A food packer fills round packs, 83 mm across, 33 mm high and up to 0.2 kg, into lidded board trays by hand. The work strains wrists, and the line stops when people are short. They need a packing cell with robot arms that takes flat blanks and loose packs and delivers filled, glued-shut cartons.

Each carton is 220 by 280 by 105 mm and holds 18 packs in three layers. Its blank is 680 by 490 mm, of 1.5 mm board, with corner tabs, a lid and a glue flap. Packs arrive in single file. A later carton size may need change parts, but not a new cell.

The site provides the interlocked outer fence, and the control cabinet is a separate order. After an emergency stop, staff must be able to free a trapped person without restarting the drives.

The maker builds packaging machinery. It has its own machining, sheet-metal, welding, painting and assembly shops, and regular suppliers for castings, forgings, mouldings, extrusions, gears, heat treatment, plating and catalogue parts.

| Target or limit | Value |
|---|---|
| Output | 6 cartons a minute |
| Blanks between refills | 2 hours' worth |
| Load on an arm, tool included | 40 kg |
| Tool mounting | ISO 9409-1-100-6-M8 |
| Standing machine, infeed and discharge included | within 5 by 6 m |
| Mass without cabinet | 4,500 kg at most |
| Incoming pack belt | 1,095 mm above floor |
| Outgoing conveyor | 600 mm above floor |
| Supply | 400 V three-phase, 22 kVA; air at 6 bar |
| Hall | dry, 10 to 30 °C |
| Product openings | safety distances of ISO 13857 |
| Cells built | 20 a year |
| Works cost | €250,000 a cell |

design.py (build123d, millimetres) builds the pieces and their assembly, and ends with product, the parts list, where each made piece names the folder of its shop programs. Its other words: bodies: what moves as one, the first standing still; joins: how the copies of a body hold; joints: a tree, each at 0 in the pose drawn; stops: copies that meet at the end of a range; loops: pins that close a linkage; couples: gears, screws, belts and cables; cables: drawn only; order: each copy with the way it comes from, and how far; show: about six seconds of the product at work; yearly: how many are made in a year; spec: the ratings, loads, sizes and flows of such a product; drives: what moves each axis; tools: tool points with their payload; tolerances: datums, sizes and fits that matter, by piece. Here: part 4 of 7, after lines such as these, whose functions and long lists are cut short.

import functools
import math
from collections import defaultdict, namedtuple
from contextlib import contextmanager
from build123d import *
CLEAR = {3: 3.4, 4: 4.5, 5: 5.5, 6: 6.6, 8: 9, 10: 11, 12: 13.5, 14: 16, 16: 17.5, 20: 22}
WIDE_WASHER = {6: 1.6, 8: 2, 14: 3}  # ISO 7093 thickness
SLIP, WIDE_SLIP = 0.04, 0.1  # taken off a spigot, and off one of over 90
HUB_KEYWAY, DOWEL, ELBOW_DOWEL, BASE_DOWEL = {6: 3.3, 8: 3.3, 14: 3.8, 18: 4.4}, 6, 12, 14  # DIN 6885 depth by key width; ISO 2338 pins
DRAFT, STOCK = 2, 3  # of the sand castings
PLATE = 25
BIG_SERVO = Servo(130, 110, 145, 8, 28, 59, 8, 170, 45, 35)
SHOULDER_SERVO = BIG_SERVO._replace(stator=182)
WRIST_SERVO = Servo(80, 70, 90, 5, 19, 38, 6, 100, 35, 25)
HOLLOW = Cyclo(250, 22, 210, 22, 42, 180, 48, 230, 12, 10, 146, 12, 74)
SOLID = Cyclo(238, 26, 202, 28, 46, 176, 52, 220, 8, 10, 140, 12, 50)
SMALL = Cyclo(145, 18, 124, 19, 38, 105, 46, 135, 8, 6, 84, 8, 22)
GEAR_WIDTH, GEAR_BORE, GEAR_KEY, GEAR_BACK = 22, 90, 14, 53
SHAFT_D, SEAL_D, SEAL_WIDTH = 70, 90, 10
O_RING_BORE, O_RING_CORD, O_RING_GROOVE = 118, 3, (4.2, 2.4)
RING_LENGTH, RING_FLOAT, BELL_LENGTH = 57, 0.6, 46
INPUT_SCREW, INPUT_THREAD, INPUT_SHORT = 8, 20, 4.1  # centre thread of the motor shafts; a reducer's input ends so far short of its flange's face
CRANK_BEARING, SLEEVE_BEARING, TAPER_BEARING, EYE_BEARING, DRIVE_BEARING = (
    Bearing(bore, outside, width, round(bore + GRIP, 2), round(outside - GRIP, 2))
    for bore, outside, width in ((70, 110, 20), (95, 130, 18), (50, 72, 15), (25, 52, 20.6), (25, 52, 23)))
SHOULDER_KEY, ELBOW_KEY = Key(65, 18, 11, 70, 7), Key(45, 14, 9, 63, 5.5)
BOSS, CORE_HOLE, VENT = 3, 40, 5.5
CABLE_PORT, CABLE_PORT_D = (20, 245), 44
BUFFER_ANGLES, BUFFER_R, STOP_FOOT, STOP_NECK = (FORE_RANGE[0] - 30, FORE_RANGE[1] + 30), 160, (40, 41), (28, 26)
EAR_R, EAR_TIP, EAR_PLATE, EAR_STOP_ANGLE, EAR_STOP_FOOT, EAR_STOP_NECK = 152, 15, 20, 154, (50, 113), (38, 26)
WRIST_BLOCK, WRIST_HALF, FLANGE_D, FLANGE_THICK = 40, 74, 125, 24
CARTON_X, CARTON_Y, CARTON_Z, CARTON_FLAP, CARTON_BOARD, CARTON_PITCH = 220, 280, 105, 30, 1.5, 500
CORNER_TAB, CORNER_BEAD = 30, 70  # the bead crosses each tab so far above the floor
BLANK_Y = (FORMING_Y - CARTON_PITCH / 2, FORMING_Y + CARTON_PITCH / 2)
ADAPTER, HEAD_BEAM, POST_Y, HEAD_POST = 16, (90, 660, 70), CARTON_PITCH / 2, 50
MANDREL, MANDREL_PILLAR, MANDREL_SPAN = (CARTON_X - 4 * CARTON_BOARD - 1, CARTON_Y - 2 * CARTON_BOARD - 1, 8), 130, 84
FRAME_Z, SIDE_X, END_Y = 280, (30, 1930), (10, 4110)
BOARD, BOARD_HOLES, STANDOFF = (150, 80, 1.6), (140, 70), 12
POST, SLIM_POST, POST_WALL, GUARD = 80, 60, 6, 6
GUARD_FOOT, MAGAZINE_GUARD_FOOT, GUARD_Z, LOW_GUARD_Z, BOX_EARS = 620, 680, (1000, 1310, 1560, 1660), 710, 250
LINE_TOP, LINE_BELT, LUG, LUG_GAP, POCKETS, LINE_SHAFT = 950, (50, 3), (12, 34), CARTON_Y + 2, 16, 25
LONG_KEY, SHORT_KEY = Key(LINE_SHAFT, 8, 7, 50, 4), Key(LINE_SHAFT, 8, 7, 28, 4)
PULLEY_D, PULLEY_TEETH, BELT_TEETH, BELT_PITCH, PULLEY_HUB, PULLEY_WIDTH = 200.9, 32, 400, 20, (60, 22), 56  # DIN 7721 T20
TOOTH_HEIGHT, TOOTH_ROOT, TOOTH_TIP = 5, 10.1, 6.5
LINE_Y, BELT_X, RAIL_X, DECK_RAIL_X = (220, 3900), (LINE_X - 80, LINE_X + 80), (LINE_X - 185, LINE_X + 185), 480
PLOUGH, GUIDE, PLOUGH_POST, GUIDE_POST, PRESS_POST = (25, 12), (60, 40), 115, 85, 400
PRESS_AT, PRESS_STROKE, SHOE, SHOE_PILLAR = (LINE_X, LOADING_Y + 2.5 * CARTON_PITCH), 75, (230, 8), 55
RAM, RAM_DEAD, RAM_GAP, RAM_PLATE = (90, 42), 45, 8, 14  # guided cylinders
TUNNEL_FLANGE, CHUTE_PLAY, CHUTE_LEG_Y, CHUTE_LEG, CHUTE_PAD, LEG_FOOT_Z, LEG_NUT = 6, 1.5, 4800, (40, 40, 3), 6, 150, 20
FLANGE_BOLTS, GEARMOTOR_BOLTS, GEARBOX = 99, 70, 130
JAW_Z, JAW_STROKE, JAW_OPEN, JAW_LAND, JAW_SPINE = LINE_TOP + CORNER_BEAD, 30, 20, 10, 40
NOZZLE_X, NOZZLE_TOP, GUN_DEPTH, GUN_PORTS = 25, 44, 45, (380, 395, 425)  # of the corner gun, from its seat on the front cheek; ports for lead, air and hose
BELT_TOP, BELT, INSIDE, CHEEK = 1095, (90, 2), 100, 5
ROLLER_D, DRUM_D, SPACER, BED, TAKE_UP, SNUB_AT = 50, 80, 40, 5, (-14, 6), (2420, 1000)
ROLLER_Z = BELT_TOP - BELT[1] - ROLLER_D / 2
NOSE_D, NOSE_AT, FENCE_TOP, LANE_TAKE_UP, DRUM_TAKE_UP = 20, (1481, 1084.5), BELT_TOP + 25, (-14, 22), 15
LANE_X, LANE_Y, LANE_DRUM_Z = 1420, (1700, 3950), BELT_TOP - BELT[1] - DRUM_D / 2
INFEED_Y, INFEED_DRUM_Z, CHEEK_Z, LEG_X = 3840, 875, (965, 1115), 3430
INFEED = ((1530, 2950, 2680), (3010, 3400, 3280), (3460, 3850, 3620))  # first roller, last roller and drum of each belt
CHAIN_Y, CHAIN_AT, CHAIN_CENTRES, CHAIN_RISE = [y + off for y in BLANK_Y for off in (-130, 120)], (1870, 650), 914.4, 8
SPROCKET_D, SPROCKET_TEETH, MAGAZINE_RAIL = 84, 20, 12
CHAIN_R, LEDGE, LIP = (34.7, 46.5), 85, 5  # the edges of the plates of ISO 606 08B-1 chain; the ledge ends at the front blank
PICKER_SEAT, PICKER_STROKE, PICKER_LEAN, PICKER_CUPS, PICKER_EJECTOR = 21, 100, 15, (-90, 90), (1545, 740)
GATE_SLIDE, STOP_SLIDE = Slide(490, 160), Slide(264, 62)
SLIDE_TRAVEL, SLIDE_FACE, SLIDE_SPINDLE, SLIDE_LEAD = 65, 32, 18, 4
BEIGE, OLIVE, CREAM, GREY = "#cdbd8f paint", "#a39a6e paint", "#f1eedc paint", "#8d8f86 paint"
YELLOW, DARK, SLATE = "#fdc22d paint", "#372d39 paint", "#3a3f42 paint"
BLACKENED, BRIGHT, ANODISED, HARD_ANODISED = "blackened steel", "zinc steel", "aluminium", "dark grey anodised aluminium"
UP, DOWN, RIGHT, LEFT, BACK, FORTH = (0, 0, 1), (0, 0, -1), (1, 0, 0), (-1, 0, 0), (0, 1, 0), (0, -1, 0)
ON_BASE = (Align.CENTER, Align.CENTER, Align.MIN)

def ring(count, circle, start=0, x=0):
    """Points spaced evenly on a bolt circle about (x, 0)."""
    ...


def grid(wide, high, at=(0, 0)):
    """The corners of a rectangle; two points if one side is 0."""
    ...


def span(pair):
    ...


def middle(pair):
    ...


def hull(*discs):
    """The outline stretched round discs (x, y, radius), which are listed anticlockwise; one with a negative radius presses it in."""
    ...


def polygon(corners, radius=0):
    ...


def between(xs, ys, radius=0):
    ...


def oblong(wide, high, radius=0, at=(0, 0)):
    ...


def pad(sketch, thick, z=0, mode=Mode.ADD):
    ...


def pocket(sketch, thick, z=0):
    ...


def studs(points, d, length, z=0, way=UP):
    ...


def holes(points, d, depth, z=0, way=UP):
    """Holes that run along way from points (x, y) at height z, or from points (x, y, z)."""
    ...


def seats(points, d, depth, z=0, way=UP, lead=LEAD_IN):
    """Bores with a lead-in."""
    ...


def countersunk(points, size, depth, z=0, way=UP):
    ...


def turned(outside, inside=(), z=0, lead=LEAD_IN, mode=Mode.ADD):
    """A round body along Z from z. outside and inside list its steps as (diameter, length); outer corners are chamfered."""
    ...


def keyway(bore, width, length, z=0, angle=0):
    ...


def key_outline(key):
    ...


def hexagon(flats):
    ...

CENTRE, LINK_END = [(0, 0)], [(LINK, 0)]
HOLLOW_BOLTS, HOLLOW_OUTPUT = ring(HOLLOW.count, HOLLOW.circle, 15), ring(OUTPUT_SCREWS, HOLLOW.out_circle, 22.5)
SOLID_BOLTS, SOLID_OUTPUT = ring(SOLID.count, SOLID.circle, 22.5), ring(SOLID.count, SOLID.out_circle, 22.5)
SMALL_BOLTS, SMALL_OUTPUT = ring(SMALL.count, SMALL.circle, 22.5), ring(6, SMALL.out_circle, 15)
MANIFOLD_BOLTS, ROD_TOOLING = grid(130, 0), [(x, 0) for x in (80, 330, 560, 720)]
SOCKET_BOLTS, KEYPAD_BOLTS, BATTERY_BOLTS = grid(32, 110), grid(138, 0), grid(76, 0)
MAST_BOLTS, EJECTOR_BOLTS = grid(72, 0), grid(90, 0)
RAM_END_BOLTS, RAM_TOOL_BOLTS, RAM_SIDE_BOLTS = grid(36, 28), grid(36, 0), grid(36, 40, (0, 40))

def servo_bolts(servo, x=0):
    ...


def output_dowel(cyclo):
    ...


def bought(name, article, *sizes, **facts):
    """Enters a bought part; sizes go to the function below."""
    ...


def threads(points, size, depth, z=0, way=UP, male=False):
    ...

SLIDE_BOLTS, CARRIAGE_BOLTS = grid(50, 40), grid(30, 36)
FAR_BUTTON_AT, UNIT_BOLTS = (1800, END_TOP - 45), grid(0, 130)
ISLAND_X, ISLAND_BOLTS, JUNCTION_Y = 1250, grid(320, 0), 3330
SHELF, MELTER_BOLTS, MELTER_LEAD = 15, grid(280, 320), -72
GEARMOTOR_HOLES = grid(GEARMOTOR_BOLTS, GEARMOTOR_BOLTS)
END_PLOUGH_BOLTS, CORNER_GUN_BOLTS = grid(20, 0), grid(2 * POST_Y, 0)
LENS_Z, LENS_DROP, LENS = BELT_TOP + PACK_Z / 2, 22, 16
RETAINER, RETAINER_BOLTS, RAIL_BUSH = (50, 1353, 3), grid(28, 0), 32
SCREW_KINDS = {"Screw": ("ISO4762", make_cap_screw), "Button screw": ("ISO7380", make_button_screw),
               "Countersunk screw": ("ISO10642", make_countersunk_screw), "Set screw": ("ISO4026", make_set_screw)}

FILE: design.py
@bought("Shoulder key", "parallel key DIN 6885 A 18x11x70", SHOULDER_KEY, material="steel", grams=103)
@bought("Elbow key", "parallel key DIN 6885 A 14x9x63", ELBOW_KEY, material="steel", grams=59)
@bought("Long key", "parallel key DIN 6885 A 8x7x50", LONG_KEY, material="steel", grams=21)
@bought("Short key", "parallel key DIN 6885 A 8x7x28", SHORT_KEY, material="steel", grams=11.5)
def make_key(key):  # tight in its seat (P9), but drawn at its nominal size
    with BuildPart() as feather:
        pad(key_outline(key), key.height)
    return feather.part


def make_pillar(size, flats, length, stud):
    with BuildPart() as pillar:
        pad(hexagon(flats), length)
        if stud:
            studs(CENTRE, size, stud, way=DOWN)
        else:
            holes(CENTRE, size, 2.5 * size)
        holes(CENTRE, size, 2.5 * size, length, DOWN)
    return pillar.part


for title, size, flats, length, stud, metal, grams in (("Board pillar", 3, 5.5, STANDOFF, 4, "brass", 2), ("Guide pillar", 8, 19, GUIDE_POST, 0, "steel", 195),
                                                       ("Plough pillar", 8, 19, PLOUGH_POST, 0, "steel", 270), ("Press pillar", 8, 19, PRESS_POST, 0, "steel", 970),
                                                       ("Mandrel pillar", 8, 19, MANDREL_PILLAR, 14, "aluminium", 96), ("Shoe pillar", 8, 19, SHOE_PILLAR, 14, "aluminium", 125)):
    bought(title, f"hexagon spacer M{size} x {length}, {'male and female' if stud else 'female at both ends'}", size, flats, length, stud, material=metal, finish=metal, grams=grams,
           threads=(threads(CENTRE, size, stud, way=DOWN, male=True) if stud else threads(CENTRE, size, 2.5 * size)) + threads(CENTRE, size, 2.5 * size, length, DOWN))(make_pillar)


@bought("Levelling foot", "damped levelling foot M24, 20 kN", 24, 115, 110, FRAME_Z - 4, finish="#3b3a30 paint", material="steel", grams=4200,
        threads=threads(CENTRE, 24, 150, FRAME_Z - 4, DOWN, True))
@bought("Leg foot", "levelling foot M16, 5 kN", 16, 100, 22, LEG_FOOT_Z + 40, finish="#6d6f68 paint", material="steel", grams=900,
        threads=threads(CENTRE, 16, 100, LEG_FOOT_Z + 40, DOWN, True))
def make_levelling_foot(size, base_d, base, top):
    with BuildPart() as foot:
        turned([(base_d, base)], lead=8)
        studs(CENTRE, size, top - base, base)
    return foot.part


# ================================================================ Bought: bearings and seals
def make_bearing_ring(bearing, outer):
    """The inner ring with its raceway, or the outer ring with its rolling elements."""
    depth, rib, play = bearing.outside - bearing.bore, bearing.width / 4, 0.1 if outer else 0
    land, raceway = (bearing.bore + 0.4 * depth + 2 * play, rib + play), (bearing.bore + 0.22 * depth + 2 * play, 2 * rib - 2 * play)
    with BuildPart() as race:
        if outer:
            turned([(bearing.outside, bearing.width)], [land, raceway, land], lead=0.5)
        else:
            turned([land, raceway, land], [(bearing.bore, bearing.width)], lead=0.5)
    return race.part


for title, article, size, grams in (("Crank bearing", "ball bearing 6014-2RS, 70x110x20", CRANK_BEARING, 600),
                                    ("Sleeve bearing", "sealed angular-contact ball bearing 71919, 95x130x18", SLEEVE_BEARING, 580),
                                    ("Taper bearing", "tapered roller bearing 32910 with seal, 50x72x15", TAPER_BEARING, 190),
                                    ("Eye bearing", "double-row ball bearing 3205-2RS, 25x52x20.6", EYE_BEARING, 180),
                                    ("Drive bearing", "sealed spherical roller bearing BS2-2205-2RS, 25x52x23, 44 kN static", DRIVE_BEARING, 260)):
    bought(f"{title} inner", article, size, False, material="steel", grams=0.35 * grams)(make_bearing_ring)
    bought(f"{title} outer", article, size, True, material="steel", grams=0.65 * grams)(make_bearing_ring)


@bought("Shaft seal", "radial shaft seal DIN 3760 70x90x10", material="rubber NBR", finish="black rubber", grams=42)
def make_shaft_seal():
    lip, rim = SHAFT_D / 2 - 0.3, SEAL_D / 2 + 0.15  # as sold: the lip is stretched, and the rim squeezed
    with BuildPart() as seal:
        revolve(Plane.XZ * polygon([(lip + 2, 0), (rim, 0), (rim, SEAL_WIDTH), (rim - 2, SEAL_WIDTH), (rim - 2, 2.5), (lip + 4, 2.5), (lip + 3, 8), (lip, 8), (lip, 6)]), Axis.Z)
    return seal.part


@bought("Motor O ring", f"ORING {O_RING_BORE}x{O_RING_CORD}", material="rubber NBR")
def make_o_ring():
    with BuildPart() as cord:
        Torus((O_RING_BORE + O_RING_CORD) / 2, O_RING_CORD / 2)
    return cord.part

@bought("Breather plug", "breather plug M10 with sintered filter and hexagon socket", material="steel", grams=7, threads=threads(CENTRE, 10, 10, way=DOWN, male=True))
@bought("Oil plug", "screw plug DIN 908 M10 with sealing ring", material="steel", grams=7, threads=threads(CENTRE, 10, 10, way=DOWN, male=True))
def make_oil_plug():
    with BuildPart() as plug:
        turned([(10, 10), (14, 4)], z=-10)
        pocket(hexagon(5), 5, -1)
    return plug.part


FLANGE_UNIT, INSERT_SCREW_Z = "two-bolt flange bearing unit UCFL205, bore 25", 32


@bought("Flange bearing housing", FLANGE_UNIT, material="cast iron", finish=GREY, grams=420)
def make_flange_bearing_housing():
    with BuildPart() as housing:
        pad(hull((-FLANGE_BOLTS / 2, 0, 15), (0, 0, 34), (FLANGE_BOLTS / 2, 0, 15), (0, 0, 34)), 14)
        studs(CENTRE, 64, 26)
        turned([(40.2, 8), (46.2, 10), (40.2, 8)], lead=0, mode=Mode.SUBTRACT)
        holes(grid(FLANGE_BOLTS, 0), CLEAR[14], 14)
    return housing.part


@bought("Flange bearing insert", FLANGE_UNIT, material="steel", grams=200, threads=threads([(20, 0, INSERT_SCREW_Z)], 6, 7.5, way=LEFT))
def make_flange_bearing_insert():
    with BuildPart() as insert:
        turned([(40, 6.1), (46, 9.8), (40, 20.1)], [(LINE_SHAFT, 36)], 2, 0)
        holes([(20, 0, INSERT_SCREW_Z)], 6, 20, way=LEFT)
    return insert.part


@bought("Rail bush", "polymer plain bush 25 x 32 x 12", material="acetal (POM)", finish="black plastic", grams=5)
def make_rail_bush():  # takes the chain's pull off the long shaft
    with BuildPart() as bush:
        turned([(RAIL_BUSH + 0.1, MAGAZINE_RAIL)], [(LINE_SHAFT + 0.3, MAGAZINE_RAIL)])
    return bush.part


# ================================================================ Bought: servos and reducers
def servo_section(servo):
    half, corner = servo.flange / 2 - 2, servo.flange * 0.19
    return polygon([(half, corner), (corner, half), (-corner, half), (-half, corner), (-half, -corner), (-corner, -half), (corner, -half), (half, -corner)])


def power_socket(servo):
    return servo.flange / 2 + 13, 0, -servo.stator


def signal_socket(servo):
    return servo.flange * 0.37 + 12, 0, -servo.stator - servo.brake - servo.encoder / 2


def make_servo_stator(servo):
    plate, shield = servo.flange / 10, servo.stator * 0.15
    with BuildPart() as stator:
        pad(oblong(servo.flange, servo.flange, plate), plate, -plate)
        pad(servo_section(servo), servo.stator, -servo.stator)
        turned([(servo.pilot - SLIP, 8)], z=-4)
        pad(oblong(32, 26, 6, (power_socket(servo)[0] - 2, 0)), 36, -servo.stator)  # keyed power socket
        holes(CENTRE, servo.shaft + 0.1, servo.stator + 4, -servo.stator)
        holes(CENTRE, servo.flange * 0.55 + 1, servo.stator - 2 * shield + 0.2, shield - servo.stator - 0.1)
        holes(servo_bolts(servo), CLEAR[servo.screw], plate, -plate)
    return stator.part


def make_servo_rotor(servo):
    shield, tail = servo.stator * 0.15, servo.brake + servo.encoder / 2
    with BuildPart() as rotor:
        turned([(servo.shaft, tail + shield), (servo.flange * 0.55, servo.stator - 2 * shield), (servo.shaft, shield + servo.reach)], z=-servo.stator - tail)
        studs(CENTRE, servo.flange * 0.6, 6, -servo.stator - 12)  # brake disc
        pad(between((0, servo.shaft / 2 + 3), (-servo.key / 2, servo.key / 2)), servo.reach - 20, 18)
        holes(CENTRE, INPUT_SCREW, INPUT_THREAD, servo.reach, DOWN)
    return rotor.part


def make_servo_brake(servo):
    with BuildPart() as brake:
        pad(servo_section(servo), servo.brake, -servo.stator - servo.brake)
        holes(CENTRE, servo.shaft + 1, servo.brake, -servo.stator, DOWN)
        holes(CENTRE, servo.flange * 0.6 + 2, 6.4, -servo.stator - 12.2)
    return brake.part


def make_servo_encoder(servo):
    face = -servo.stator - servo.brake
    with BuildPart() as encoder:
        turned([(servo.flange * 0.74, servo.encoder)], z=face - servo.encoder, lead=2)
        studs([signal_socket(servo)], 16, 16, way=LEFT)  # keyed socket for encoder and brake
        holes(CENTRE, servo.shaft + 1, servo.encoder / 2 + 1, face, DOWN)
    return encoder.part


for title, article, size, grams in (("Servo", "AC servo motor 400 V 4 kW 12.6 Nm with oil-tight shaft, 24 V brake and absolute encoder", BIG_SERVO, 16000),
                                    ("Shoulder servo", "AC servo motor 400 V 5 kW 15.9 Nm with 24 V brake and absolute encoder", SHOULDER_SERVO, 17500),
                                    ("Wrist servo", "AC servo motor 400 V 750 W 2.4 Nm with 24 V brake and absolute encoder", WRIST_SERVO, 3200)):
    bought(f"{title} stator", article, size, finish="#26262a paint", grams=0.58 * grams)(make_servo_stator)
    bought(f"{title} rotor", article, size, material="steel", grams=0.26 * grams, threads=threads(CENTRE, INPUT_SCREW, INPUT_THREAD, size.reach, DOWN))(make_servo_rotor)
    bought(f"{title} brake", article, size, finish="#55565c paint", grams=0.13 * grams)(make_servo_brake)
    bought(f"{title} encoder", article, size, finish="#b3261e plastic", grams=0.03 * grams)(make_servo_encoder)


def make_reducer_case(cyclo, bolts):
    """The pin ring with its flange and the outer races of both main bearings."""
    nose = cyclo.front - cyclo.thick
    with BuildPart() as case:
        turned([(cyclo.pilot - SLIP, cyclo.back), (cyclo.flange, cyclo.thick), (cyclo.pilot - SLIP, nose)],
               [(cyclo.output + 0.2, cyclo.back), (cyclo.output - 11.8, cyclo.thick), (cyclo.output + 0.2, nose)], -cyclo.back)
        holes(bolts, CLEAR[cyclo.screw], cyclo.thick)
    return case.part


def make_reducer_output(cyclo, bolts, input_d):
    """The carrier with its cycloid discs and crankshafts; a hollow one leaves the end face of its input open."""
    rear, front, wall = cyclo.back - 2.1, cyclo.face - cyclo.thick - 0.1, cyclo.face - cyclo.thick
    with BuildPart() as carrier:
        turned([(cyclo.output, rear), (cyclo.output - 12, cyclo.thick + 0.2), (cyclo.output - SLIP, front)], z=2 - cyclo.back)
        holes(CENTRE, input_d + 0.2, cyclo.back + cyclo.thick - 4, -cyclo.back)
        if cyclo is HOLLOW:
            holes(CENTRE, input_d + 12.2, cyclo.thick - 3.9, -0.1)
            seats(CENTRE, input_d + 0.2, wall + 5, cyclo.face, DOWN)
        else:
            seats(CENTRE, cyclo.recess, 5, cyclo.face, DOWN)
        holes(bolts, cyclo.out_screw, 1.9 * cyclo.out_screw, cyclo.face, DOWN)
        holes(output_dowel(cyclo), DOWEL, 14, cyclo.face, DOWN)
    return carrier.part


def make_reducer_input(cyclo, servo, input_d, motor_z):
    """The input gear, which is supplied apart: it slides over the key of the motor's shaft, and a centre screw draws it against the shaft's end."""
    start, end = motor_z + 12, cyclo.thick - INPUT_SHORT
    with BuildPart() as gear:
        turned([(input_d, end - start)], z=start)
        holes(CENTRE, servo.shaft, servo.reach, motor_z)
        keyway(servo.shaft, servo.key, servo.reach, motor_z)
        countersunk(CENTRE, INPUT_SCREW, end - start, end, DOWN)
    return gear.part


def make_centre_tube(input_d):
    """The hollow reducer's input, with a keyed seat for the centre gear."""
    length = GEAR_BACK + HOLLOW.thick - INPUT_SHORT
    with BuildPart() as tube:
        turned([(GEAR_BORE, GEAR_WIDTH), (input_d, GEAR_BACK - GEAR_WIDTH), (input_d + 12, length - GEAR_BACK)], [(HOLLOW.recess, length)], -GEAR_BACK)
        pad(between((GEAR_BORE / 2 - 4, GEAR_BORE / 2 + 3.5), (-GEAR_KEY / 2, GEAR_KEY / 2)), GEAR_WIDTH - 1, 1 - GEAR_BACK)
    return tube.part


for title, article, size, grams, bolts, output, input_d, maker, input_sizes in (
        ("Hollow reducer", "hollow cycloidal reducer 36.75:1, 980 Nm, with seals and main bearings for 4900 Nm of peak tilt", HOLLOW, 19500, HOLLOW_BOLTS, HOLLOW_OUTPUT,
         100, make_centre_tube, (100,)),
        ("Shoulder reducer", "cycloidal reducer 125:1, 1600 Nm, with main bearings and seals", SOLID, 21000, SOLID_BOLTS, SOLID_OUTPUT,
         46, make_reducer_input, (SOLID, BIG_SERVO, 46, -BELL_LENGTH)),
        ("Wrist reducer", "cycloidal reducer 57:1, 167 Nm, with seals and main bearings for 880 Nm of tilt", SMALL, 4700, SMALL_BOLTS, SMALL_OUTPUT,
         32, make_reducer_input, (SMALL, WRIST_SERVO, 32, -WRIST_BLOCK))):
    bought(f"{title} case", article, size, bolts, material="steel", finish=BLACKENED, grams=0.35 * grams)(make_reducer_case)
    bought(f"{title} output", article, size, output, input_d, material="steel", grams=0.6 * grams,
           threads=threads(output, size.out_screw, 1.9 * size.out_screw, size.face, DOWN))(make_reducer_output)
    bought(f"{title} input", article, *input_sizes, material="steel", finish=BLACKENED, grams=(0.07 if size is HOLLOW else 0.03) * grams)(maker)


# ================================================================ Bought: small parts of the arms
@bought("Shoulder buffer", "polyurethane tube 50 x 38, 26 long, 90 Shore A", EAR_STOP_FOOT, EAR_STOP_NECK, material="TPU", finish="black rubber", grams=26)
@bought("Crank buffer", "polyurethane tube 40 x 28, 26 long, 90 Shore A", STOP_FOOT, STOP_NECK, material="TPU", finish="black rubber", grams=20)
def make_buffer(foot, neck):
    with BuildPart() as buffer:
        turned([(foot[0], neck[1])], [(neck[0] - 0.6, neck[1])], lead=0)
    return buffer.part


@bought("Port grommet", "rubber cable grommet for a 44 mm hole", material="rubber NBR", finish="black rubber", grams=20)
def make_port_grommet():
    with BuildPart() as grommet:
        turned([(CABLE_PORT_D + 0.6, PLATE), (CABLE_PORT_D + 8, 2)], [(CABLE_PORT_D - 8, PLATE + 2)], -PLATE)
    return grommet.part


@bought("Cable tie", "cable tie 200 x 4.8", material="PA6", finish="black plastic", grams=1.3)
def make_cable_tie():
    with BuildPart() as tie:
        pad(polygon([(-21.3, 26.3), (-21.3, 0), (-24.3, -13.8), (24.3, -13.8), (21.3, 0), (21.3, 26.3)]), 4.8)
        pocket(polygon([(-20, 25), (-20, 0), (-22.8, -12.5), (22.8, -12.5), (20, 0), (20, 25)]), 4.8)
    return tie.part


@bought("Tee plug", "push-in blanking plug, 8 mm", 8.6, material="PA6", finish="black plastic", grams=1.5)
@bought("Port plug", "push-in blanking plug, 10 mm", 10, material="PA6", finish="black plastic", grams=2)
def make_blanking_plug(port):
    with BuildPart() as plug:
        turned([(port, 12), (port + 3, 6)], z=-12)
    return plug.part


GLAND, GLAND_PORT = 24, 12


@bought("Cable gland", "cable gland M16 with strain relief", material="PA6", finish="grey plastic", grams=9, threads=threads(CENTRE, 16, 10, way=DOWN, male=True))
def make_cable_gland():
    with BuildPart() as gland:
        turned([(16, 10), (19, GLAND)], z=-10, lead=1)
        pad(hexagon(22), 5)
        holes(CENTRE, 10, GLAND + 10, -10)
    return gland.part


@bought("Core plug", "rubber blanking plug for a 40 mm hole", material="rubber NBR", finish="black rubber", grams=16)
def make_core_plug():
    with BuildPart() as plug:
        turned([(CORE_HOLE + 0.4, 6), (CORE_HOLE + 16, 2.5)], z=-6)
    return plug.part


HOSE, HOSE_ROWS, CLIP_RISE = 14, (-42, -22, 22, 42), 26
CLIP_SADDLE = 9 * math.tan(math.radians(DRAFT))


@bought("Hose clip", "hose clamp block for four lines", material="PA6", finish="black plastic", grams=45)
def make_hose_clip():
    with BuildPart() as clip:
        extrude(Plane.YZ * polygon([(-9, -CLIP_SADDLE), (0, 0), (9, -CLIP_SADDLE), (9, CLIP_RISE), (-9, CLIP_RISE)]), 9, both=True)
        pad(oblong(18, 112, 3), 24, CLIP_RISE - 12)
        holes([(-9, y, CLIP_RISE) for y in HOSE_ROWS], HOSE + 1, 18, way=RIGHT)
        holes(CENTRE, CLEAR[5], CLIP_RISE + 13, -1)
    return clip.part


MANIFOLD_PORTS = [(x, 20, 30) for x in (-30, -10, 10, 30)]


@bought("Air manifold", "air distributor block with four push-in ports", finish=ANODISED, grams=650)
def make_air_manifold():
    with BuildPart() as block:
        pad(oblong(150, 40, 3), 10)
        pad(oblong(114, 40, 3), 48)
        holes(MANIFOLD_BOLTS, CLEAR[8], 10)
        holes(MANIFOLD_PORTS, 10, 22, way=FORTH)
        holes([(-52, 0, 30)], 12, 104, way=RIGHT)
        holes(CENTRE, 10, 28)
    return block.part


@bought("Power socket", "heavy-duty panel socket, keyed, 12 poles and earth, 500 V 35 A", finish=GREY, grams=320)
@bought("Signal socket", "heavy-duty panel socket, keyed, 72 poles 50 V 10 A", finish=GREY, grams=300)
def make_socket():
    with BuildPart() as socket:
        pad(oblong(46, 124, 4), 5)
        pad(oblong(35, 89, 4), 50, -22)
        pocket(polygon([(-14, -40), (14, -40), (14, 32), (6, 40), (-14, 40)]), 16, 12)
        holes(SOCKET_BOLTS, CLEAR[4], 5)
    return socket.part


@bought("Air inlet", "push-in bulkhead fitting M16", material="brass", finish="brass", grams=55, threads=threads(CENTRE, 16, 20, way=DOWN, male=True))
def make_air_inlet():
    with BuildPart() as inlet:
        pad(hexagon(22), 16)
        studs(CENTRE, 16, 20, way=DOWN)
        holes(CENTRE, 10, 36, -20)
    return inlet.part


@bought("Release keypad", "four shrouded hold-to-run buttons 24 V behind a key switch, for brake release", finish="black plastic", grams=140)
def make_release_keypad():
    lock, *axes = [(x, 0) for x in (-46, -18, 4, 26, 48)]
    with BuildPart() as keys:
        pad(oblong(150, 34, 4), 5)
        pad(oblong(124, 34, 4), 16)
        holes(axes, 16, 6, 10)
        studs([lock], 22, 20)
        pocket(oblong(2, 9, at=lock), 8, 12)
        studs(CENTRE, 18, 14, way=DOWN)
        holes(KEYPAD_BOLTS, CLEAR[4], 5)
    return keys.part


@bought("Encoder battery", "alkaline battery box 6 V for absolute encoders", finish="black plastic", grams=150)
def make_encoder_battery():
    with BuildPart() as box:
        pad(oblong(90, 62, 4), 5)
        pad(oblong(62, 62, 4), 22)
        holes(BATTERY_BOLTS, CLEAR[4], 5)
    return box.part


HOLDER_DROP, HOLDER_TOP, TEE_Z, TEE_HALF = {"Cup holder": 90, "Long cup holder": 172}, 30, 16, 26  # the long ones reach down through the die
BRANCH_PORTS, BRANCH_TOP, PORT_DEPTH, LOOP_BEND = grid(0, 15), 30, 17, 28


def make_cup_holder(drop):
    with BuildPart() as holder:
        turned([(10, 12), (14, 18), (28, drop - 30), (16, HOLDER_TOP)], [(5, drop + HOLDER_TOP - 12), (10, 12)], -drop, 0)
    return holder.part


for (title, drop), grams in zip(HOLDER_DROP.items(), (85, 150)):
    bought(title, f"sprung suction cup holder M16, stroke 20, reach {drop}", drop, finish="#2a7ba8 paint", material="aluminium", grams=grams,
           threads=threads(CENTRE, 16, HOLDER_TOP, male=True) + threads(CENTRE, 10, 12, HOLDER_TOP, DOWN))(make_cup_holder)


@bought("Suction cup", "bellows suction cup 40 mm", material="silicone", finish="#2f8f7c rubber", grams=14)
def make_suction_cup():
    with BuildPart() as cup:
        revolve(Plane.XZ * polygon([(4.8, 12), (4.8, -2), (13, -8), (6, -14), (18, -24), (20, -24), (10, -14), (17, -8), (9, 0), (9, 12)]), Axis.Z)
    return cup.part


@bought("Hose tee", "push-in tee M10 for 8 mm tube", finish="#f2d443 plastic", material="PA6", grams=20, threads=threads(CENTRE, 10, 9, way=DOWN, male=True))
def make_hose_tee():
    with BuildPart() as tee:
        pad(oblong(24, 30), 2 * TEE_Z - 2)
        studs([(0, -TEE_HALF, TEE_Z)], 20, 2 * TEE_HALF, way=BACK)
        studs(CENTRE, 10, 9, way=DOWN)
        holes([(0, -TEE_HALF, TEE_Z)], 8.6, 2 * TEE_HALF, way=BACK)
        holes(CENTRE, 5, TEE_Z + 9, -9)
    return tee.part


@bought("Hose union", "swivelling push-in Y union for 8 mm tube, on a blind stud M10", False, finish="#f2d443 plastic", material="PA6", grams=20,
        threads=threads(CENTRE, 10, 9, way=DOWN, male=True))
@bought("Hose branch", "swivelling push-in Y fitting M10 for 8 mm tube", True, finish="#f2d443 plastic", material="PA6", grams=20,
        threads=threads(CENTRE, 10, 9, way=DOWN, male=True))
def make_hose_branch(open_stud):  # both ports look up, so that each loop of tube is pushed in from above after the fittings are tight
    floor = BRANCH_TOP - PORT_DEPTH
    with BuildPart() as branch:
        pad(hexagon(17), 6)
        pad(hull(*[(x, y, 8) for x, y in BRANCH_PORTS]), BRANCH_TOP - 6, 6)
        studs(CENTRE, 10, 9, way=DOWN)
        holes(BRANCH_PORTS, 8.6, PORT_DEPTH, floor)
        pocket(hull(*[(x, y, 3) for x, y in BRANCH_PORTS]), 5, floor - 5)
        if open_stud:
            holes(CENTRE, 5, floor + 9, -9)
    return branch.part


EJECTOR = (200, 50, 60)


@bought("Vacuum ejector", "two-channel vacuum ejector 6 bar with 24 V valves, check valves and vacuum switch", finish="#8f9498 paint", grams=900)
def make_vacuum_ejector():
    wide, high, deep = EJECTOR
    with BuildPart() as ejector:
        pad(oblong(wide, high, 6), deep)
        pad(oblong(60, 50, 8, (-50, high - 5)), deep - 10, 5)  # silencer
        holes(EJECTOR_BOLTS, CLEAR[6], deep)
    return ejector.part


@bought("Vacuum gauge", "vacuum gauge 63 mm, back entry M12", finish="stainless steel", grams=120, threads=threads(CENTRE, 12, 10, way=DOWN, male=True))
def make_vacuum_gauge():
    with BuildPart() as gauge:
        turned([(12, 10), (68, 26)], z=-10, lead=1)
        seats(CENTRE, 56, 3, 26, DOWN, 2)
    return gauge.part


def make_ram_body(stroke):
    length = stroke + RAM_DEAD
    with BuildPart() as body:
        pad(oblong(*RAM, 3), length)
        holes(grid(64, 0), 16.1, length)
        holes(CENTRE, 25.1, stroke + 25, 5)
        holes(CENTRE, 12.1, length, 5)
        holes(RAM_END_BOLTS, 6, 14)
        holes([(x, RAM[1] / 2, z) for x, z in RAM_SIDE_BOLTS], CLEAR[6], RAM[1], way=FORTH)
    return body.part


def ram_face(stroke):
    return stroke + RAM_DEAD + RAM_GAP + RAM_PLATE


def make_ram_rod(stroke):
    back = ram_face(stroke) - RAM_PLATE
    with BuildPart() as rod:
        pad(oblong(RAM[0] - 2, RAM[1] - 2, 3), RAM_PLATE, back)
        studs(grid(64, 0), 16, back - 2, 2)
        turned([(25, 25), (12, back - 30)], z=5, lead=0)
        holes(RAM_TOOL_BOLTS, 8, RAM_PLATE, back)
    return rod.part


for title, stroke, grams in (("Jaw cylinder", JAW_STROKE, 1250), ("Press cylinder", PRESS_STROKE, 1750), ("Picker cylinder", PICKER_STROKE, 2050)):
    article = f"guided air cylinder, bore 25, stroke {stroke}, with throttles and check valves"
    bought(f"{title} body", article, stroke, finish=ANODISED, grams=0.5 * grams, threads=threads(RAM_END_BOLTS, 6, 14))(make_ram_body)
    bought(f"{title} rod", article, stroke, finish="steel", grams=0.5 * grams, threads=threads(RAM_TOOL_BOLTS, 8, RAM_PLATE, ram_face(stroke), DOWN))(make_ram_rod)


# ================================================================ Bought: conveyor parts
WORM_OFFSET, OUTPUT_SCREW_Z, MOTOR_KEY_Z = 25, GEARBOX + 9, GEARBOX - 8
GEARMOTOR_GLAND, HUB_R = (WORM_OFFSET + 82, -200, 72), 25


def hub_threads(radius, z, way):
    """Two opposite set-screw threads; the second lies over the keyway."""
    return [thread for side, key in ((1, 0), (-1, HUB_KEYWAY[LONG_KEY.width]))
            for thread in threads([tuple(Vector(way) * (side * radius))[:2]], 8, radius - LINE_SHAFT / 2 - key, z, Vector(way) * -side)]


def make_gearmotor_case():
    axis = (WORM_OFFSET, -55, 72)
    with BuildPart() as case:
        pad(oblong(110, 116, 12), GEARBOX)
        studs([axis], 84, 50, way=FORTH)
        with BuildSketch(Plane((WORM_OFFSET, -100, axis[2]), x_dir=RIGHT, z_dir=FORTH)):
            Circle(62)
            with PolarLocations(64, 20, 9):
                Rectangle(10, 6)
        extrude(amount=140)
        studs([(WORM_OFFSET, -236, axis[2])], 140, 64, way=FORTH)
        chamfer(case.edges().group_by(Axis.Y)[0], 12)
        pad(oblong(40, 76, 5, (WORM_OFFSET + 76, -162)), 70, axis[2] - 35)  # terminal box
        turned([(42.2, 56), (70, 30), (42.2, GEARBOX - 86)], lead=0, mode=Mode.SUBTRACT)
        holes(GEARMOTOR_HOLES, 8, 20)
    return case.part


def make_gearmotor_output():
    with BuildPart() as sleeve:
        turned([(42, 54.1), (68, 29.8), (42, GEARBOX - 84.9), (2 * HUB_R, 16)], [(LINE_SHAFT, GEARBOX + 15)], 2)
        keyway(LINE_SHAFT, LONG_KEY.width, GEARBOX + 15, 2, -90)
        holes([(0, HUB_R, OUTPUT_SCREW_Z)], 8, 2 * HUB_R, way=FORTH)
    return sleeve.part


for title, article, finish in (("Infeed gearmotor", "hollow-shaft worm gear motor 400 V 370 W, 10:1", YELLOW),
                               ("Lane gearmotor", "hollow-shaft worm gear motor 400 V 370 W, 15:1", SLATE),
                               ("Magazine gearmotor", "hollow-shaft worm gear motor 400 V 250 W, 60:1", "#1a8fd6 paint"),
                               ("Servo gearmotor", "hollow-shaft servo gear motor 400 V 1.5 kW, 20:1, with 24 V brake and multi-turn absolute encoder", SLATE)):
    bought(f"{title} case", article, finish=finish, grams=11000, threads=threads(GEARMOTOR_HOLES, 8, 20))(make_gearmotor_case)
    bought(f"{title} output", article, material="steel", finish=BLACKENED, grams=1400,
           threads=hub_threads(HUB_R, OUTPUT_SCREW_Z, BACK))(make_gearmotor_output)


def make_roller_axle(axle_d, screw):
    with BuildPart() as axle:
        turned([(axle_d, 15.1), (axle_d + 5, INSIDE - 30.2), (axle_d, 15.1)], z=-INSIDE / 2)
        for side in (-1, 1):
            holes(CENTRE, screw, 16, side * INSIDE / 2, (0, 0, -side))
    return axle.part


def make_roller_shell(d, axle_d):
    with BuildPart() as shell:
        turned([(d, INSIDE - 4)], [(axle_d + 0.1, 13), (d - 5, INSIDE - 30), (axle_d + 0.1, 13)], 2 - INSIDE / 2)
    return shell.part


for title, d, axle_d, size, grams in (("Roller", ROLLER_D, 17, 8, 600), ("Nose roller", NOSE_D, 8, 5, 180)):
    article = f"conveyor roller {d} x {INSIDE} with ball bearings"
    bought(f"{title} axle", article, axle_d, size, material="steel", grams=0.37 * grams,
           threads=threads(CENTRE, size, 16, -INSIDE / 2) + threads(CENTRE, size, 16, INSIDE / 2, DOWN))(make_roller_axle)
    bought(f"{title} shell", article, d, axle_d, material="steel", finish=BRIGHT, grams=0.63 * grams)(make_roller_shell)


def belt_loop(wheels, wide, thick):
    pad(hull(*[(x, y, r + thick) for x, y, r in wheels]), wide, -wide / 2)
    pocket(hull(*wheels), wide, -wide / 2)


def make_flat_belt(wheels):
    with BuildPart() as belt:
        belt_loop(wheels, *BELT)
    return belt.part


INFEED_BELTS = ("Transfer belt", "Spacing belt", "Metering belt")
for title, (first, last, drum) in zip(INFEED_BELTS, INFEED):
    snub = [(*SNUB_AT, -ROLLER_D / 2 - BELT[1])] if first < SNUB_AT[0] else []
    nose = [(*NOSE_AT, NOSE_D / 2)] if snub else []
    bought(title, f"spliced conveyor belt 90 x 2, {title.lower()}", [*nose, (first, ROLLER_Z, ROLLER_D / 2), *snub, (drum, INFEED_DRUM_Z, DRUM_D / 2), (last, ROLLER_Z, ROLLER_D / 2)],
           material="rubber NBR", finish="#4a463a rubber")(make_flat_belt)
bought("Lane belt", "spliced conveyor belt 90 x 2, lane", [(LANE_Y[0], LANE_DRUM_Z, DRUM_D / 2), (LANE_Y[1], ROLLER_Z, ROLLER_D / 2)],
       material="rubber NBR", finish="#9aa67c rubber")(make_flat_belt)


PULLEY_SCREW = (PULLEY_HUB[0] / 2, 0, (PULLEY_WIDTH + PULLEY_HUB[1]) / 2)


@bought("Line pulley", "timing pulley T20, 32 teeth, bore 25 with keyway", material="aluminium", finish=ANODISED, grams=4600,
        threads=hub_threads(PULLEY_SCREW[0], PULLEY_SCREW[2], RIGHT))
def make_line_pulley():
    with BuildPart() as pulley:
        turned([(PULLEY_D, PULLEY_WIDTH), PULLEY_HUB], [(LINE_SHAFT, PULLEY_WIDTH + PULLEY_HUB[1])], -PULLEY_WIDTH / 2, 0)
        with BuildSketch(), PolarLocations(PULLEY_D / 2, PULLEY_TEETH, 180 / PULLEY_TEETH):
            add(polygon([(-5.2, -3.5), (1, -6.4), (1, 6.4), (-5.2, 3.5)]))
        extrude(amount=PULLEY_WIDTH / 2, both=True, mode=Mode.SUBTRACT)
        keyway(LINE_SHAFT, LONG_KEY.width, PULLEY_WIDTH + PULLEY_HUB[1], -PULLEY_WIDTH / 2, 180)
        holes([PULLEY_SCREW], 8, PULLEY_HUB[0], way=LEFT)
    return pulley.part


def lug_place(run):
    """On the belt's back, so far along its pitch line from the top of the tail pulley."""
    half = BELT_TEETH * BELT_PITCH / 2
    lower, run = divmod(run % (2 * half), half)
    wrap = 180 * max(0, run - span(LINE_Y)) / (half - span(LINE_Y))
    return (Pos(middle(LINE_Y), 0) * Rot(0, 0, 180 * lower) * Pos(min(run, span(LINE_Y)) - span(LINE_Y) / 2, 0)
            * Rot(0, 0, -wrap) * Pos(0, PULLEY_D / 2 + LINE_BELT[1]))


@bought("Lugged belt", "spliced timing belt 50 T20 x 8000 with 16 pairs of welded lugs, of a matched pair", material="TPU", finish="#3c3c42 rubber")
def make_lugged_belt():  # each pair of lugs takes a carton from the die and carries it; the teeth that lie in the pulleys are left off
    (wide, thick), (foot, high) = LINE_BELT, LUG
    side = [(foot / 2, -1), (foot / 2, high - 8), (foot / 2 - 4, high)]
    lug = polygon(side + [(-x, y) for x, y in side[::-1]])
    tooth = [(-TOOTH_ROOT / 2, 0), (-TOOTH_TIP / 2, -TOOTH_HEIGHT), (TOOTH_TIP / 2, -TOOTH_HEIGHT), (TOOTH_ROOT / 2, 0)]
    reach = span(LINE_Y) // 2 - 3 * BELT_PITCH
    flanks = [(along + u, PULLEY_D / 2 + v) for along in range(-reach, reach + 1, BELT_PITCH) for u, v in tooth]
    teeth = Face(Wire.make_polygon(flanks + [(end * (reach + TOOTH_ROOT / 2), (PULLEY_D + thick) / 2) for end in (1, -1)]))
    with BuildPart() as belt:
        belt_loop([(y, 0, PULLEY_D / 2) for y in LINE_Y], wide, thick)
        for k in range(POCKETS):
            for end in (-1, 1):
                pad(lug_place(BLANK_Y[0] - LINE_Y[0] + k * CARTON_PITCH + end * (LUG_GAP + foot) / 2) * lug, wide, -wide / 2)
        for run in (0, 180):
            pad(Pos(middle(LINE_Y), 0) * Rot(0, 0, run) * teeth, wide, -wide / 2)
    return belt.part


@bought("Magazine chain", "roller chain 08B-1, pitch 12.7, 164 links", material="steel", finish="#9b9468 paint", grams=1450)
def make_magazine_chain():
    with BuildPart() as chain:
        belt_loop([(0, 0, CHAIN_R[0]), (CHAIN_CENTRES, 0, CHAIN_R[0])], 13, span(CHAIN_R))
        holes([(0, 0), (CHAIN_CENTRES, 0)], SPROCKET_D, 7.4, -3.7)
        with Locations((CHAIN_CENTRES / 2, 0)), GridLocations(25.4, 2 * CHAIN_R[1], 36, 2):
            Box(8, 4, 13, mode=Mode.SUBTRACT)
    return chain.part


def sprocket_wheel():
    studs(CENTRE, SPROCKET_D, 7, -3.5)
    holes(ring(SPROCKET_TEETH, SPROCKET_D - 2), 8.5, 7, -3.5)


@bought("Drive sprocket", "sprocket 08B-1, 20 teeth, bore 25 with keyway", material="steel", grams=480, threads=hub_threads(HUB_R, 15, BACK))
def make_drive_sprocket():
    with BuildPart() as sprocket:
        sprocket_wheel()
        studs(CENTRE, 2 * HUB_R, 26)
        holes(CENTRE, LINE_SHAFT, 30, -4)
        keyway(LINE_SHAFT, SHORT_KEY.width, 30, -4, -90)
        holes([(0, HUB_R, 15)], 8, 2 * HUB_R, way=FORTH)
    return sprocket.part


IDLER = "idler sprocket 08B-1, 20 teeth, with ball bearing"


@bought("Idler sprocket", IDLER, material="steel", finish="brass", grams=220)
def make_idler_sprocket():
    with BuildPart() as sprocket:
        sprocket_wheel()
        studs(CENTRE, 48, 12, -6)
        turned([(24.1, 3), (30.1, 6), (24.1, 3)], z=-6, lead=0, mode=Mode.SUBTRACT)
    return sprocket.part


@bought("Idler hub", IDLER, material="steel", grams=50)
def make_idler_hub():
    with BuildPart() as hub:
        turned([(24, 5.1), (30, 5.8), (24, 5.1)], [(12.2, 16)], -8, 0)
    return hub.part


@bought("Rail knob", "knob on a stud M6", finish="#b5533c plastic", grams=30, threads=threads(CENTRE, 6, 10, way=DOWN, male=True))
def make_rail_knob():
    with BuildPart() as knob:
        turned([(6, 10), (12, 28), (24, 26)], z=-10)
    return knob.part


KNOB_STUD = 25


@bought("Leg knob", "clamping knob 50 on a stud M10", finish="#33383c plastic", grams=70, threads=threads(CENTRE, 10, KNOB_STUD, way=DOWN, male=True))
def make_leg_knob():
    with BuildPart() as knob:
        turned([(10, KNOB_STUD), (22, 14), (50, 18)], z=-KNOB_STUD, lead=1)
        holes(ring(6, 58), 16, 18, 14)
    return knob.part


@bought("Clamp lever", "adjustable clamping lever M8 x 16", finish="#33383c plastic", grams=60, threads=threads(CENTRE, 8, 16, way=DOWN, male=True))
def make_clamp_lever():
    with BuildPart() as lever:
        turned([(8, 16), (18, 30)], z=-16)
        pad(hull((0, 0, 8), (0, -70, 6)), 9, 28)
    return lever.part


EYE_SOCKET, PACK_EYE_SOCKET = (0, 50, 10), (0, 26, 10)


@bought("Gap photocell", "retro-reflective photoelectric sensor 24 V with bus plug", PACK_EYE_SOCKET, (0, -LENS_DROP, 0), UP, finish="#33383c plastic", grams=45)
@bought("Pack photocell", "diffuse photoelectric sensor 24 V with background suppression and bus plug", PACK_EYE_SOCKET, (0, -LENS_DROP, 0), UP,
        finish="#33383c plastic", grams=45)
@bought("Photocell", "diffuse photoelectric sensor 24 V with end lens, range 200, and bus plug", EYE_SOCKET, (0, -10, 10), BACK, finish="#33383c plastic", grams=45)
def make_photocell(socket, lens, inward):
    with BuildPart() as sensor:
        pad(between((-15, 15), (socket[1] - 60, socket[1]), 4), 20)
        holes(CENTRE, CLEAR[5], 20)
        holes([lens], LENS, 1, way=inward)
    return sensor.part


@bought("Reflector", "prism reflector 60 x 50 for a photocell", finish="#4f9a94 plastic", grams=25)
def make_reflector():
    with BuildPart() as reflector:
        pad(between((-30, 30), (-42, 8), 6), 8)
        holes(CENTRE, CLEAR[5], 8)
    return reflector.part


# ================================================================ Bought: adjusters
def make_slide_frame(slide):
    block, free = 30, SLIDE_TRAVEL + 30
    with BuildPart() as frame:
        for z in (-block, free - slide.carriage, -slide.carriage - free - block):
            pad(oblong(120, 60, 4), block, z)
        studs(grid(84, 0), 20, slide.carriage + free, way=DOWN)
        holes(CENTRE, SLIDE_SPINDLE + 0.1, slide.carriage + free + block, way=DOWN)
        holes(CENTRE, 28, 10, -20)
        holes(SLIDE_BOLTS, 8, 24, way=DOWN)
    return frame.part


def carriage_threads(slide):
    return [(x, SLIDE_FACE, z - slide.carriage) for x, z in CARRIAGE_BOLTS]


def make_slide_carriage(slide):
    with BuildPart() as carriage:
        pad(oblong(120, 2 * SLIDE_FACE, 4), 60, -slide.carriage - 30)
        holes(grid(84, 0), 20.1, 60, -slide.carriage - 30)
        holes(CENTRE, SLIDE_SPINDLE + 0.1, 60, -slide.carriage - 30)
        holes(carriage_threads(slide), 8, 18, way=FORTH)
    return carriage.part


def make_slide_spindle(slide):
    inside = slide.carriage + SLIDE_TRAVEL + 58
    with BuildPart() as spindle:
        turned([(SLIDE_SPINDLE, inside - 19.9), (27, 9.8), (SLIDE_SPINDLE, slide.spindle + 10.1)], z=-inside)
    return spindle.part


for title, size, grams in (("Gate slide", GATE_SLIDE, 7500), ("Stop slide", STOP_SLIDE, 5400)):
    article = f"linear slide with self-locking lead screw Tr18x4, {size.carriage + SLIDE_TRAVEL + 60} long"
    bought(f"{title} frame", article, size, finish=ANODISED, grams=0.65 * grams, threads=threads(SLIDE_BOLTS, 8, 24, way=DOWN))(make_slide_frame)
    bought(f"{title} carriage", article, size, finish=SLATE, grams=0.17 * grams, threads=threads(carriage_threads(size), 8, 18, way=FORTH))(make_slide_carriage)
    bought(f"{title} spindle", article, size, material="steel", grams=0.18 * grams)(make_slide_spindle)

HUB_BORE, HUB_SCREW = 40, (0, 22, 16)


def handle_hub():
    holes(CENTRE, SLIDE_SPINDLE, HUB_BORE)
    holes([HUB_SCREW], 8, HUB_SCREW[1], way=FORTH)


@bought("Handwheel", "disc handwheel 160 with handle, bore 18", finish="#8a6478 paint", material="aluminium", grams=900, threads=threads([HUB_SCREW], 8, 13, way=FORTH))
def make_handwheel():
    with BuildPart() as wheel:
        turned([(2 * HUB_SCREW[1], 34), (160, 24)], lead=4)
        seats(CENTRE, 104, 8, 58, DOWN, 6)
        studs([(0, -67)], 20, 95, 55)
        handle_hub()
    return wheel.part


@bought("Hand crank", "hand crank 100 with extension tube, bore 18", finish="chrome", material="steel", grams=1300, threads=threads([HUB_SCREW], 8, 13, way=FORTH))
def make_hand_crank():
    tube = 320
    with BuildPart() as crank:
        turned([(2 * HUB_SCREW[1], tube)], lead=2)
        pad(hull((0, 0, 25), (0, -100, 12)), 16, tube - 4)
        studs([(0, -100)], 22, 70, tube + 10)
        handle_hub()
    return crank.part


# ================================================================ Bought: services
@bought("Post cap", "tube plug for 80 x 80 x 6", POST, material="LDPE", finish="#cdbd8f plastic", grams=45)
@bought("Slim post cap", "tube plug for 60 x 60 x 6", SLIM_POST, material="LDPE", finish="#cdbd8f plastic", grams=26)
def make_post_cap(side):
    with BuildPart() as plug:
        pad(oblong(side, side, 2 * POST_WALL), 5)
        pad(oblong(side - 2 * POST_WALL, side - 2 * POST_WALL, POST_WALL), 16, -16)
        pocket(oblong(side - 18, side - 18, 3), 16, -16)
    return plug.part


JUNCTION = (210, 180, 270)


@bought("Terminal box", "steel terminal box 400 V with terminals, earth stud and gland plate", finish=BEIGE, grams=5200)
def make_terminal_box():
    high, wide, deep = JUNCTION
    with BuildPart() as box:
        pad(oblong(BOX_EARS + 24, 40, 5), 4)
        pad(oblong(high, wide, 6), deep - 12)
        pad(oblong(high + 4, wide + 4, 8), 12, deep - 12)
        studs([(-high / 2, 0, deep - 70)], 80, 14, way=LEFT)
        holes(grid(BOX_EARS, 0), CLEAR[6], 4)
    return box.part


BUTTON_PORT, SHOP_AIR_PORT = (-38, 0, 70), (-50, -20, 35)


@bought("Stop button", "emergency stop button in a box, two channels 24 V", finish="#e0442c plastic", grams=320, threads=threads([BUTTON_PORT], 16, GLAND_PORT, way=RIGHT))
def make_stop_button():
    with BuildPart() as button:
        pad(oblong(30, 150, 5), 5)
        pad(oblong(76, 104, 8), 96)
        studs([(38, 0, 58)], 30, 22, way=RIGHT)
        studs([(56, 0, 58)], 62, 18, way=RIGHT)
        holes([BUTTON_PORT], 16, GLAND_PORT, way=RIGHT)
        holes(UNIT_BOLTS, CLEAR[6], 5)
    return button.part


@bought("Air unit", "filter, regulator, pressure switch and 24 V dump valve, 10 bar", finish="#b9bcc0 paint", grams=1900,
        threads=threads([SHOP_AIR_PORT], 16, 22, way=RIGHT))
def make_air_unit():
    with BuildPart() as unit:
        pad(oblong(30, 150, 5), 5)
        pad(oblong(100, 90, 6), 125)
        studs([(10, 40, 80)], 56, 90, way=BACK)
        studs([(10, -40, 80)], 64, 140, way=FORTH)
        studs([(48, 0, 80)], 50, 18, way=RIGHT)
        holes([SHOP_AIR_PORT], 16, 22, way=RIGHT)
        holes(UNIT_BOLTS, CLEAR[6], 5)
    return unit.part


@bought("Valve island", "valve island 24 V with twelve 5/2 valves", finish="#45454b paint", grams=2400)
def make_valve_island():
    with BuildPart() as island:
        pad(oblong(340, 56, 4), 14)
        with Locations((0, 0, 14)), GridLocations(24, 0, 12, 1):
            Box(16, 52, 50, align=ON_BASE)
        holes(ISLAND_BOLTS, CLEAR[6], 14)
    return island.part


PUMP_PORTS = [(-170, y, 90) for y in (160, 110)]  # in the unit's back


@bought("Hot melt unit", "hot-melt unit 400 V 4 kW with closed tank, vacuum granulate feeder, pump, two hose outlets, thermostat and thermal fuse", finish=DARK, grams=68000,
        threads=threads(MELTER_BOLTS, 10, 22) + threads(CENTRE, 16, GLAND_PORT))
def make_hot_melt_unit():
    with BuildPart() as unit:
        extrude(Plane.XZ * polygon([(-170, 0), (230, 0), (230, 330), (170, 600), (-170, 600)], 6), 190, both=True)
        pad(between((200, 540), (-60, 185), 8), 200, PUMP_PORTS[0][2])
        pad(between((200, 560), (20, 180), 8), 40, 290)
        pad(oblong(240, 260, 20), 6, 600)  # service lid
        studs([(-170, 0, 480)], 32, 40, way=LEFT)  # for the suction hose from a granulate bin on the floor, outside the fence
        holes(CENTRE, 16, GLAND_PORT)
        holes(MELTER_BOLTS, 10, 22)
    return unit.part


GUN_TOP, NOZZLE_REACH, GUN_INLET = 130, 52, (58, -22, 80)

@bought("Glue gun", "hot-melt gun with 24 V valve, right-angle nozzle and hose elbow, on a stud M8", finish="brass", grams=700, threads=threads(CENTRE, 8, 14, way=DOWN, male=True))
def make_glue_gun():
    with BuildPart() as gun:
        turned([(8, 14), (20, 60)], z=-14)
        pad(oblong(44, 44, 4), GUN_TOP - 56, 56)
        studs([(-20, 0, 70)], 12, NOZZLE_REACH - 12, way=LEFT)
        studs([(-NOZZLE_REACH, 0)], 8, 12, 70, DOWN)
        studs([(0, 0, GUN_INLET[2])], 16, GUN_INLET[0] + 9, way=RIGHT)
        studs([GUN_INLET], 14, -GUN_INLET[1], way=BACK)
    return gun.part


@bought("Corner gun", "hot-melt manifold gun with four upward nozzles, 24 V valve and insulating feet", finish="#55565c paint", grams=3800)
def make_corner_gun():  # lays a bead under each corner tab as the near head carries the blanks over it
    nozzles = [station * POST_Y + end * (CARTON_Y / 2 + CORNER_BEAD) for station in (-1, 1) for end in (-1, 1)]
    with BuildPart() as gun:
        studs(CORNER_GUN_BOLTS, 26, 5)
        pad(oblong(2 * nozzles[-1] + 30, 30, 3), GUN_DEPTH - 5, 5)
        for x in nozzles:
            pad(between((x - 11, x + 11), (0, NOZZLE_TOP - 10)), 30, NOZZLE_X - 15)
        studs([(x, 0, NOZZLE_X) for x in nozzles], 8, NOZZLE_TOP, way=BACK)
        holes(CORNER_GUN_BOLTS, CLEAR[6], GUN_DEPTH)
    return gun.part


# ================================================================ Assembly: places, bodies, joins and order
PLACES, BODIES, STEPS = defaultdict(list), defaultdict(list, frame=[]), [[]]
JOINS, JOINTS, LOOPS, COUPLES, DRIVES, STOPS, TOOLS, CABLES = [], [], [], [], [], [], [], []


def at(origin, z=UP, x=None):
    return Location(Plane(origin, x_dir=x, z_dir=z))


def facing(y, x=0, z=0):
    """Upright and across the line: X to the right, Y up, Z toward the near end."""
    return at((x, y, z), FORTH, RIGHT)


def siding(x, y=0, z=0):
    """Upright and along the line: X toward the far end, Y up, Z to the right."""
    return at((x, y, z), RIGHT, BACK)


def lengthwise(x, z, y=0):
    return at((x, y, z), BACK, LEFT)


def lift(z, point=(0, 0)):
    return Pos(point[0], point[1], z)


def turn(angle):
    return Rot(0, 0, angle)


FLIP = Rot(180, 0, 0)


def spot(place, point=(0, 0, 0)):
    return [round(v, 4) for v in (place * Pos(*point)).position]


def heading(place, way=UP):
    return [round(v, 7) for v in (place * Pos(*way)).position - place.position]


def enter(piece, place, body):
    PLACES[piece].append(place)
    BODIES[body].append(f"{piece}-{len(PLACES[piece])}")
    return BODIES[body][-1]


def step(names, place, way, travel):
    STEPS[-1].append({"put": list(names), "from": heading(place, way), "travel": travel})


def by_path(*moves):
    """The last step's copies come in by several straight moves, which are given from their place outward."""
    STEPS[-1][-1] = {"put": STEPS[-1][-1]["put"], "path": moves}


def put_all(piece, places, body="frame", way=UP, travel=300, **joins):
    """Copies that come in one step along way, in their own axes; each keyword is a join, and gives the copy it goes to."""
    names = [enter(piece, place, body) for place in places]
    step(names, places[0], way, travel)
    for kind, others in joins.items():
        JOINS.extend([name, other, kind] for name in names for other in ([others] if isinstance(others, str) else others))
    return names


def put(piece, place, body="frame", way=UP, travel=300, **joins):
    return put_all(piece, [place], body, way, travel, **joins)[0]


def put_unit(parts, way=UP, travel=300):
    """The parts (piece, place, body) of one bought unit."""
    names = [enter(*part) for part in parts]
    step(names, parts[0][1], way, travel)
    return names


def thread_on(piece, place):
    """A belt or chain, laid round its wheels and joined there."""
    name = enter(piece, place, "frame")
    STEPS[-1].append({"put": [name], "in_place": "threaded"})
    return name


@contextmanager
def group(name, place=Location(), way=UP, travel=600, path=None):
    """What is built aside, and then brought in as one."""
    STEPS.append([])
    yield
    steps = STEPS.pop()
    STEPS[-1].append({"group": name, "steps": steps})
    if path:
        STEPS[-1].append({"put": [f"@{name}"], "path": [heading(place, move) for move in path]})
    else:
        step([f"@{name}"], place, way, travel)


# Cap screws of the arms and drives are class 12.9; they, the set screws and the nuts are set in medium thread locker
def screws(size, length, place, points, z=0, body="frame", way=UP, kind="Screw", sunk=0):
    """Screws whose heads bear at the points, sunk so deep, and look along way."""
    piece, (standard, maker) = f"{kind} M{size}x{length}", SCREW_KINDS[kind]
    bought(piece, f"{standard} M{size}x{length}", size, length)(maker)
    return put_all(piece, [place * at((*point, z)[:3], way) for point in points], body, UP, length + sunk + 2)


def on_washers(size, length, place, points, z=0, body="frame", way=UP, kind="Button screw"):
    """Screws that bear on plastic through wide washers."""
    put_all(f"Wide washer M{size}", [place * at((*point, z), way) for point in points], body, UP, 40)
    screws(size, length, place, points, z + way[2] * WIDE_WASHER[size], body, way, kind, 25)


buttons = functools.partial(screws, kind="Button screw")
sunk_screws = functools.partial(screws, kind="Countersunk screw")


def set_screw(size, length, place, shaft_d, z, way, body="frame"):
    """Its tip bears on a shaft that lies along Z."""
    return screws(size, length, place, [tuple(Vector(0, 0, z) + Vector(way) * (shaft_d / 2 + length))], body=body, way=way, kind="Set screw", sunk=5)[0]


def dowels(place, points, z, body, into, way=UP, piece="Dowel"):
    """Pins that are driven half their length into a face at z, which looks along way."""
    half = 12 if piece == "Dowel" else 20
    put_all(piece, [place * lift(z - half, point) for point in points], body, way, 30, press=into)


def hinge(name, on, moves, place, **facts):
    JOINTS.append({"name": name, "type": "hinge", "on": on, "moves": moves, "at": spot(place), "axis": heading(place), **facts})


def bearing(title, place, housing, outer_body, inner_body, way=UP):
    """Presses a bearing into its housing, and gives its inner ring."""
    outer, inner = put_unit([(f"{title} outer", place, outer_body), (f"{title} inner", place, inner_body)], way)
    JOINS.append([outer, housing, "press"])
    return inner


def flange_bearing(place, body, web=0, angle=0):
    """Screwed into steel, or bolted through an aluminium web, in whose wide holes it can be shifted."""
    put_unit([("Flange bearing housing", place, "frame"), ("Flange bearing insert", place * turn(90 + angle), body)], travel=60)
    screws(14, 45 if web else 30, place, grid(FLANGE_BOLTS, 0), 14)
    for piece, z in (("Wide washer M14", web), ("Nut M14", web + WIDE_WASHER[14])) if web else ():
        put_all(piece, [place * lift(-z, point) * FLIP for point in grid(FLANGE_BOLTS, 0)], travel=25)


def key_hub(piece, hub, z, screw_z, body, way, travel):
    """Slides a key along the shaft into a hub, whose keyway lies on -Y; one set screw bears on the key, and one on the shaft."""
    key = enter(piece, hub * at((0, LONG_KEY.sunk - LINE_SHAFT / 2, z), FORTH, UP), body)
    STEPS[-1].append({"put": [key], "path": [heading(hub, (0, 0, way * travel)), heading(hub, (0, -12, 0))]})
    set_screw(8, 10, hub, LINE_SHAFT + 2 * (LONG_KEY.height - LONG_KEY.sunk), screw_z, FORTH, body)
    set_screw(8, 12, hub, LINE_SHAFT, screw_z, BACK, body)


def gearmotor(title, place, body, wall, rated, peak, speed, angle=0, **facts):
    """Screws a gearmotor to the wall behind its flange, and lets it drive the body."""
    case, output = put_unit([(f"{title} case", place, "frame"), (f"{title} output", place * turn(angle), body)], travel=200)
    buttons(8, wall + 15, place, GEARMOTOR_HOLES, -wall, way=DOWN)
    hinge(body, "frame", body, place * lift(GEARBOX / 2), **facts)
    DRIVES.append({"joint": body, "by": [case, output], "rated": rated, "peak": peak, "speed": speed, "brake": title == "Servo gearmotor"})
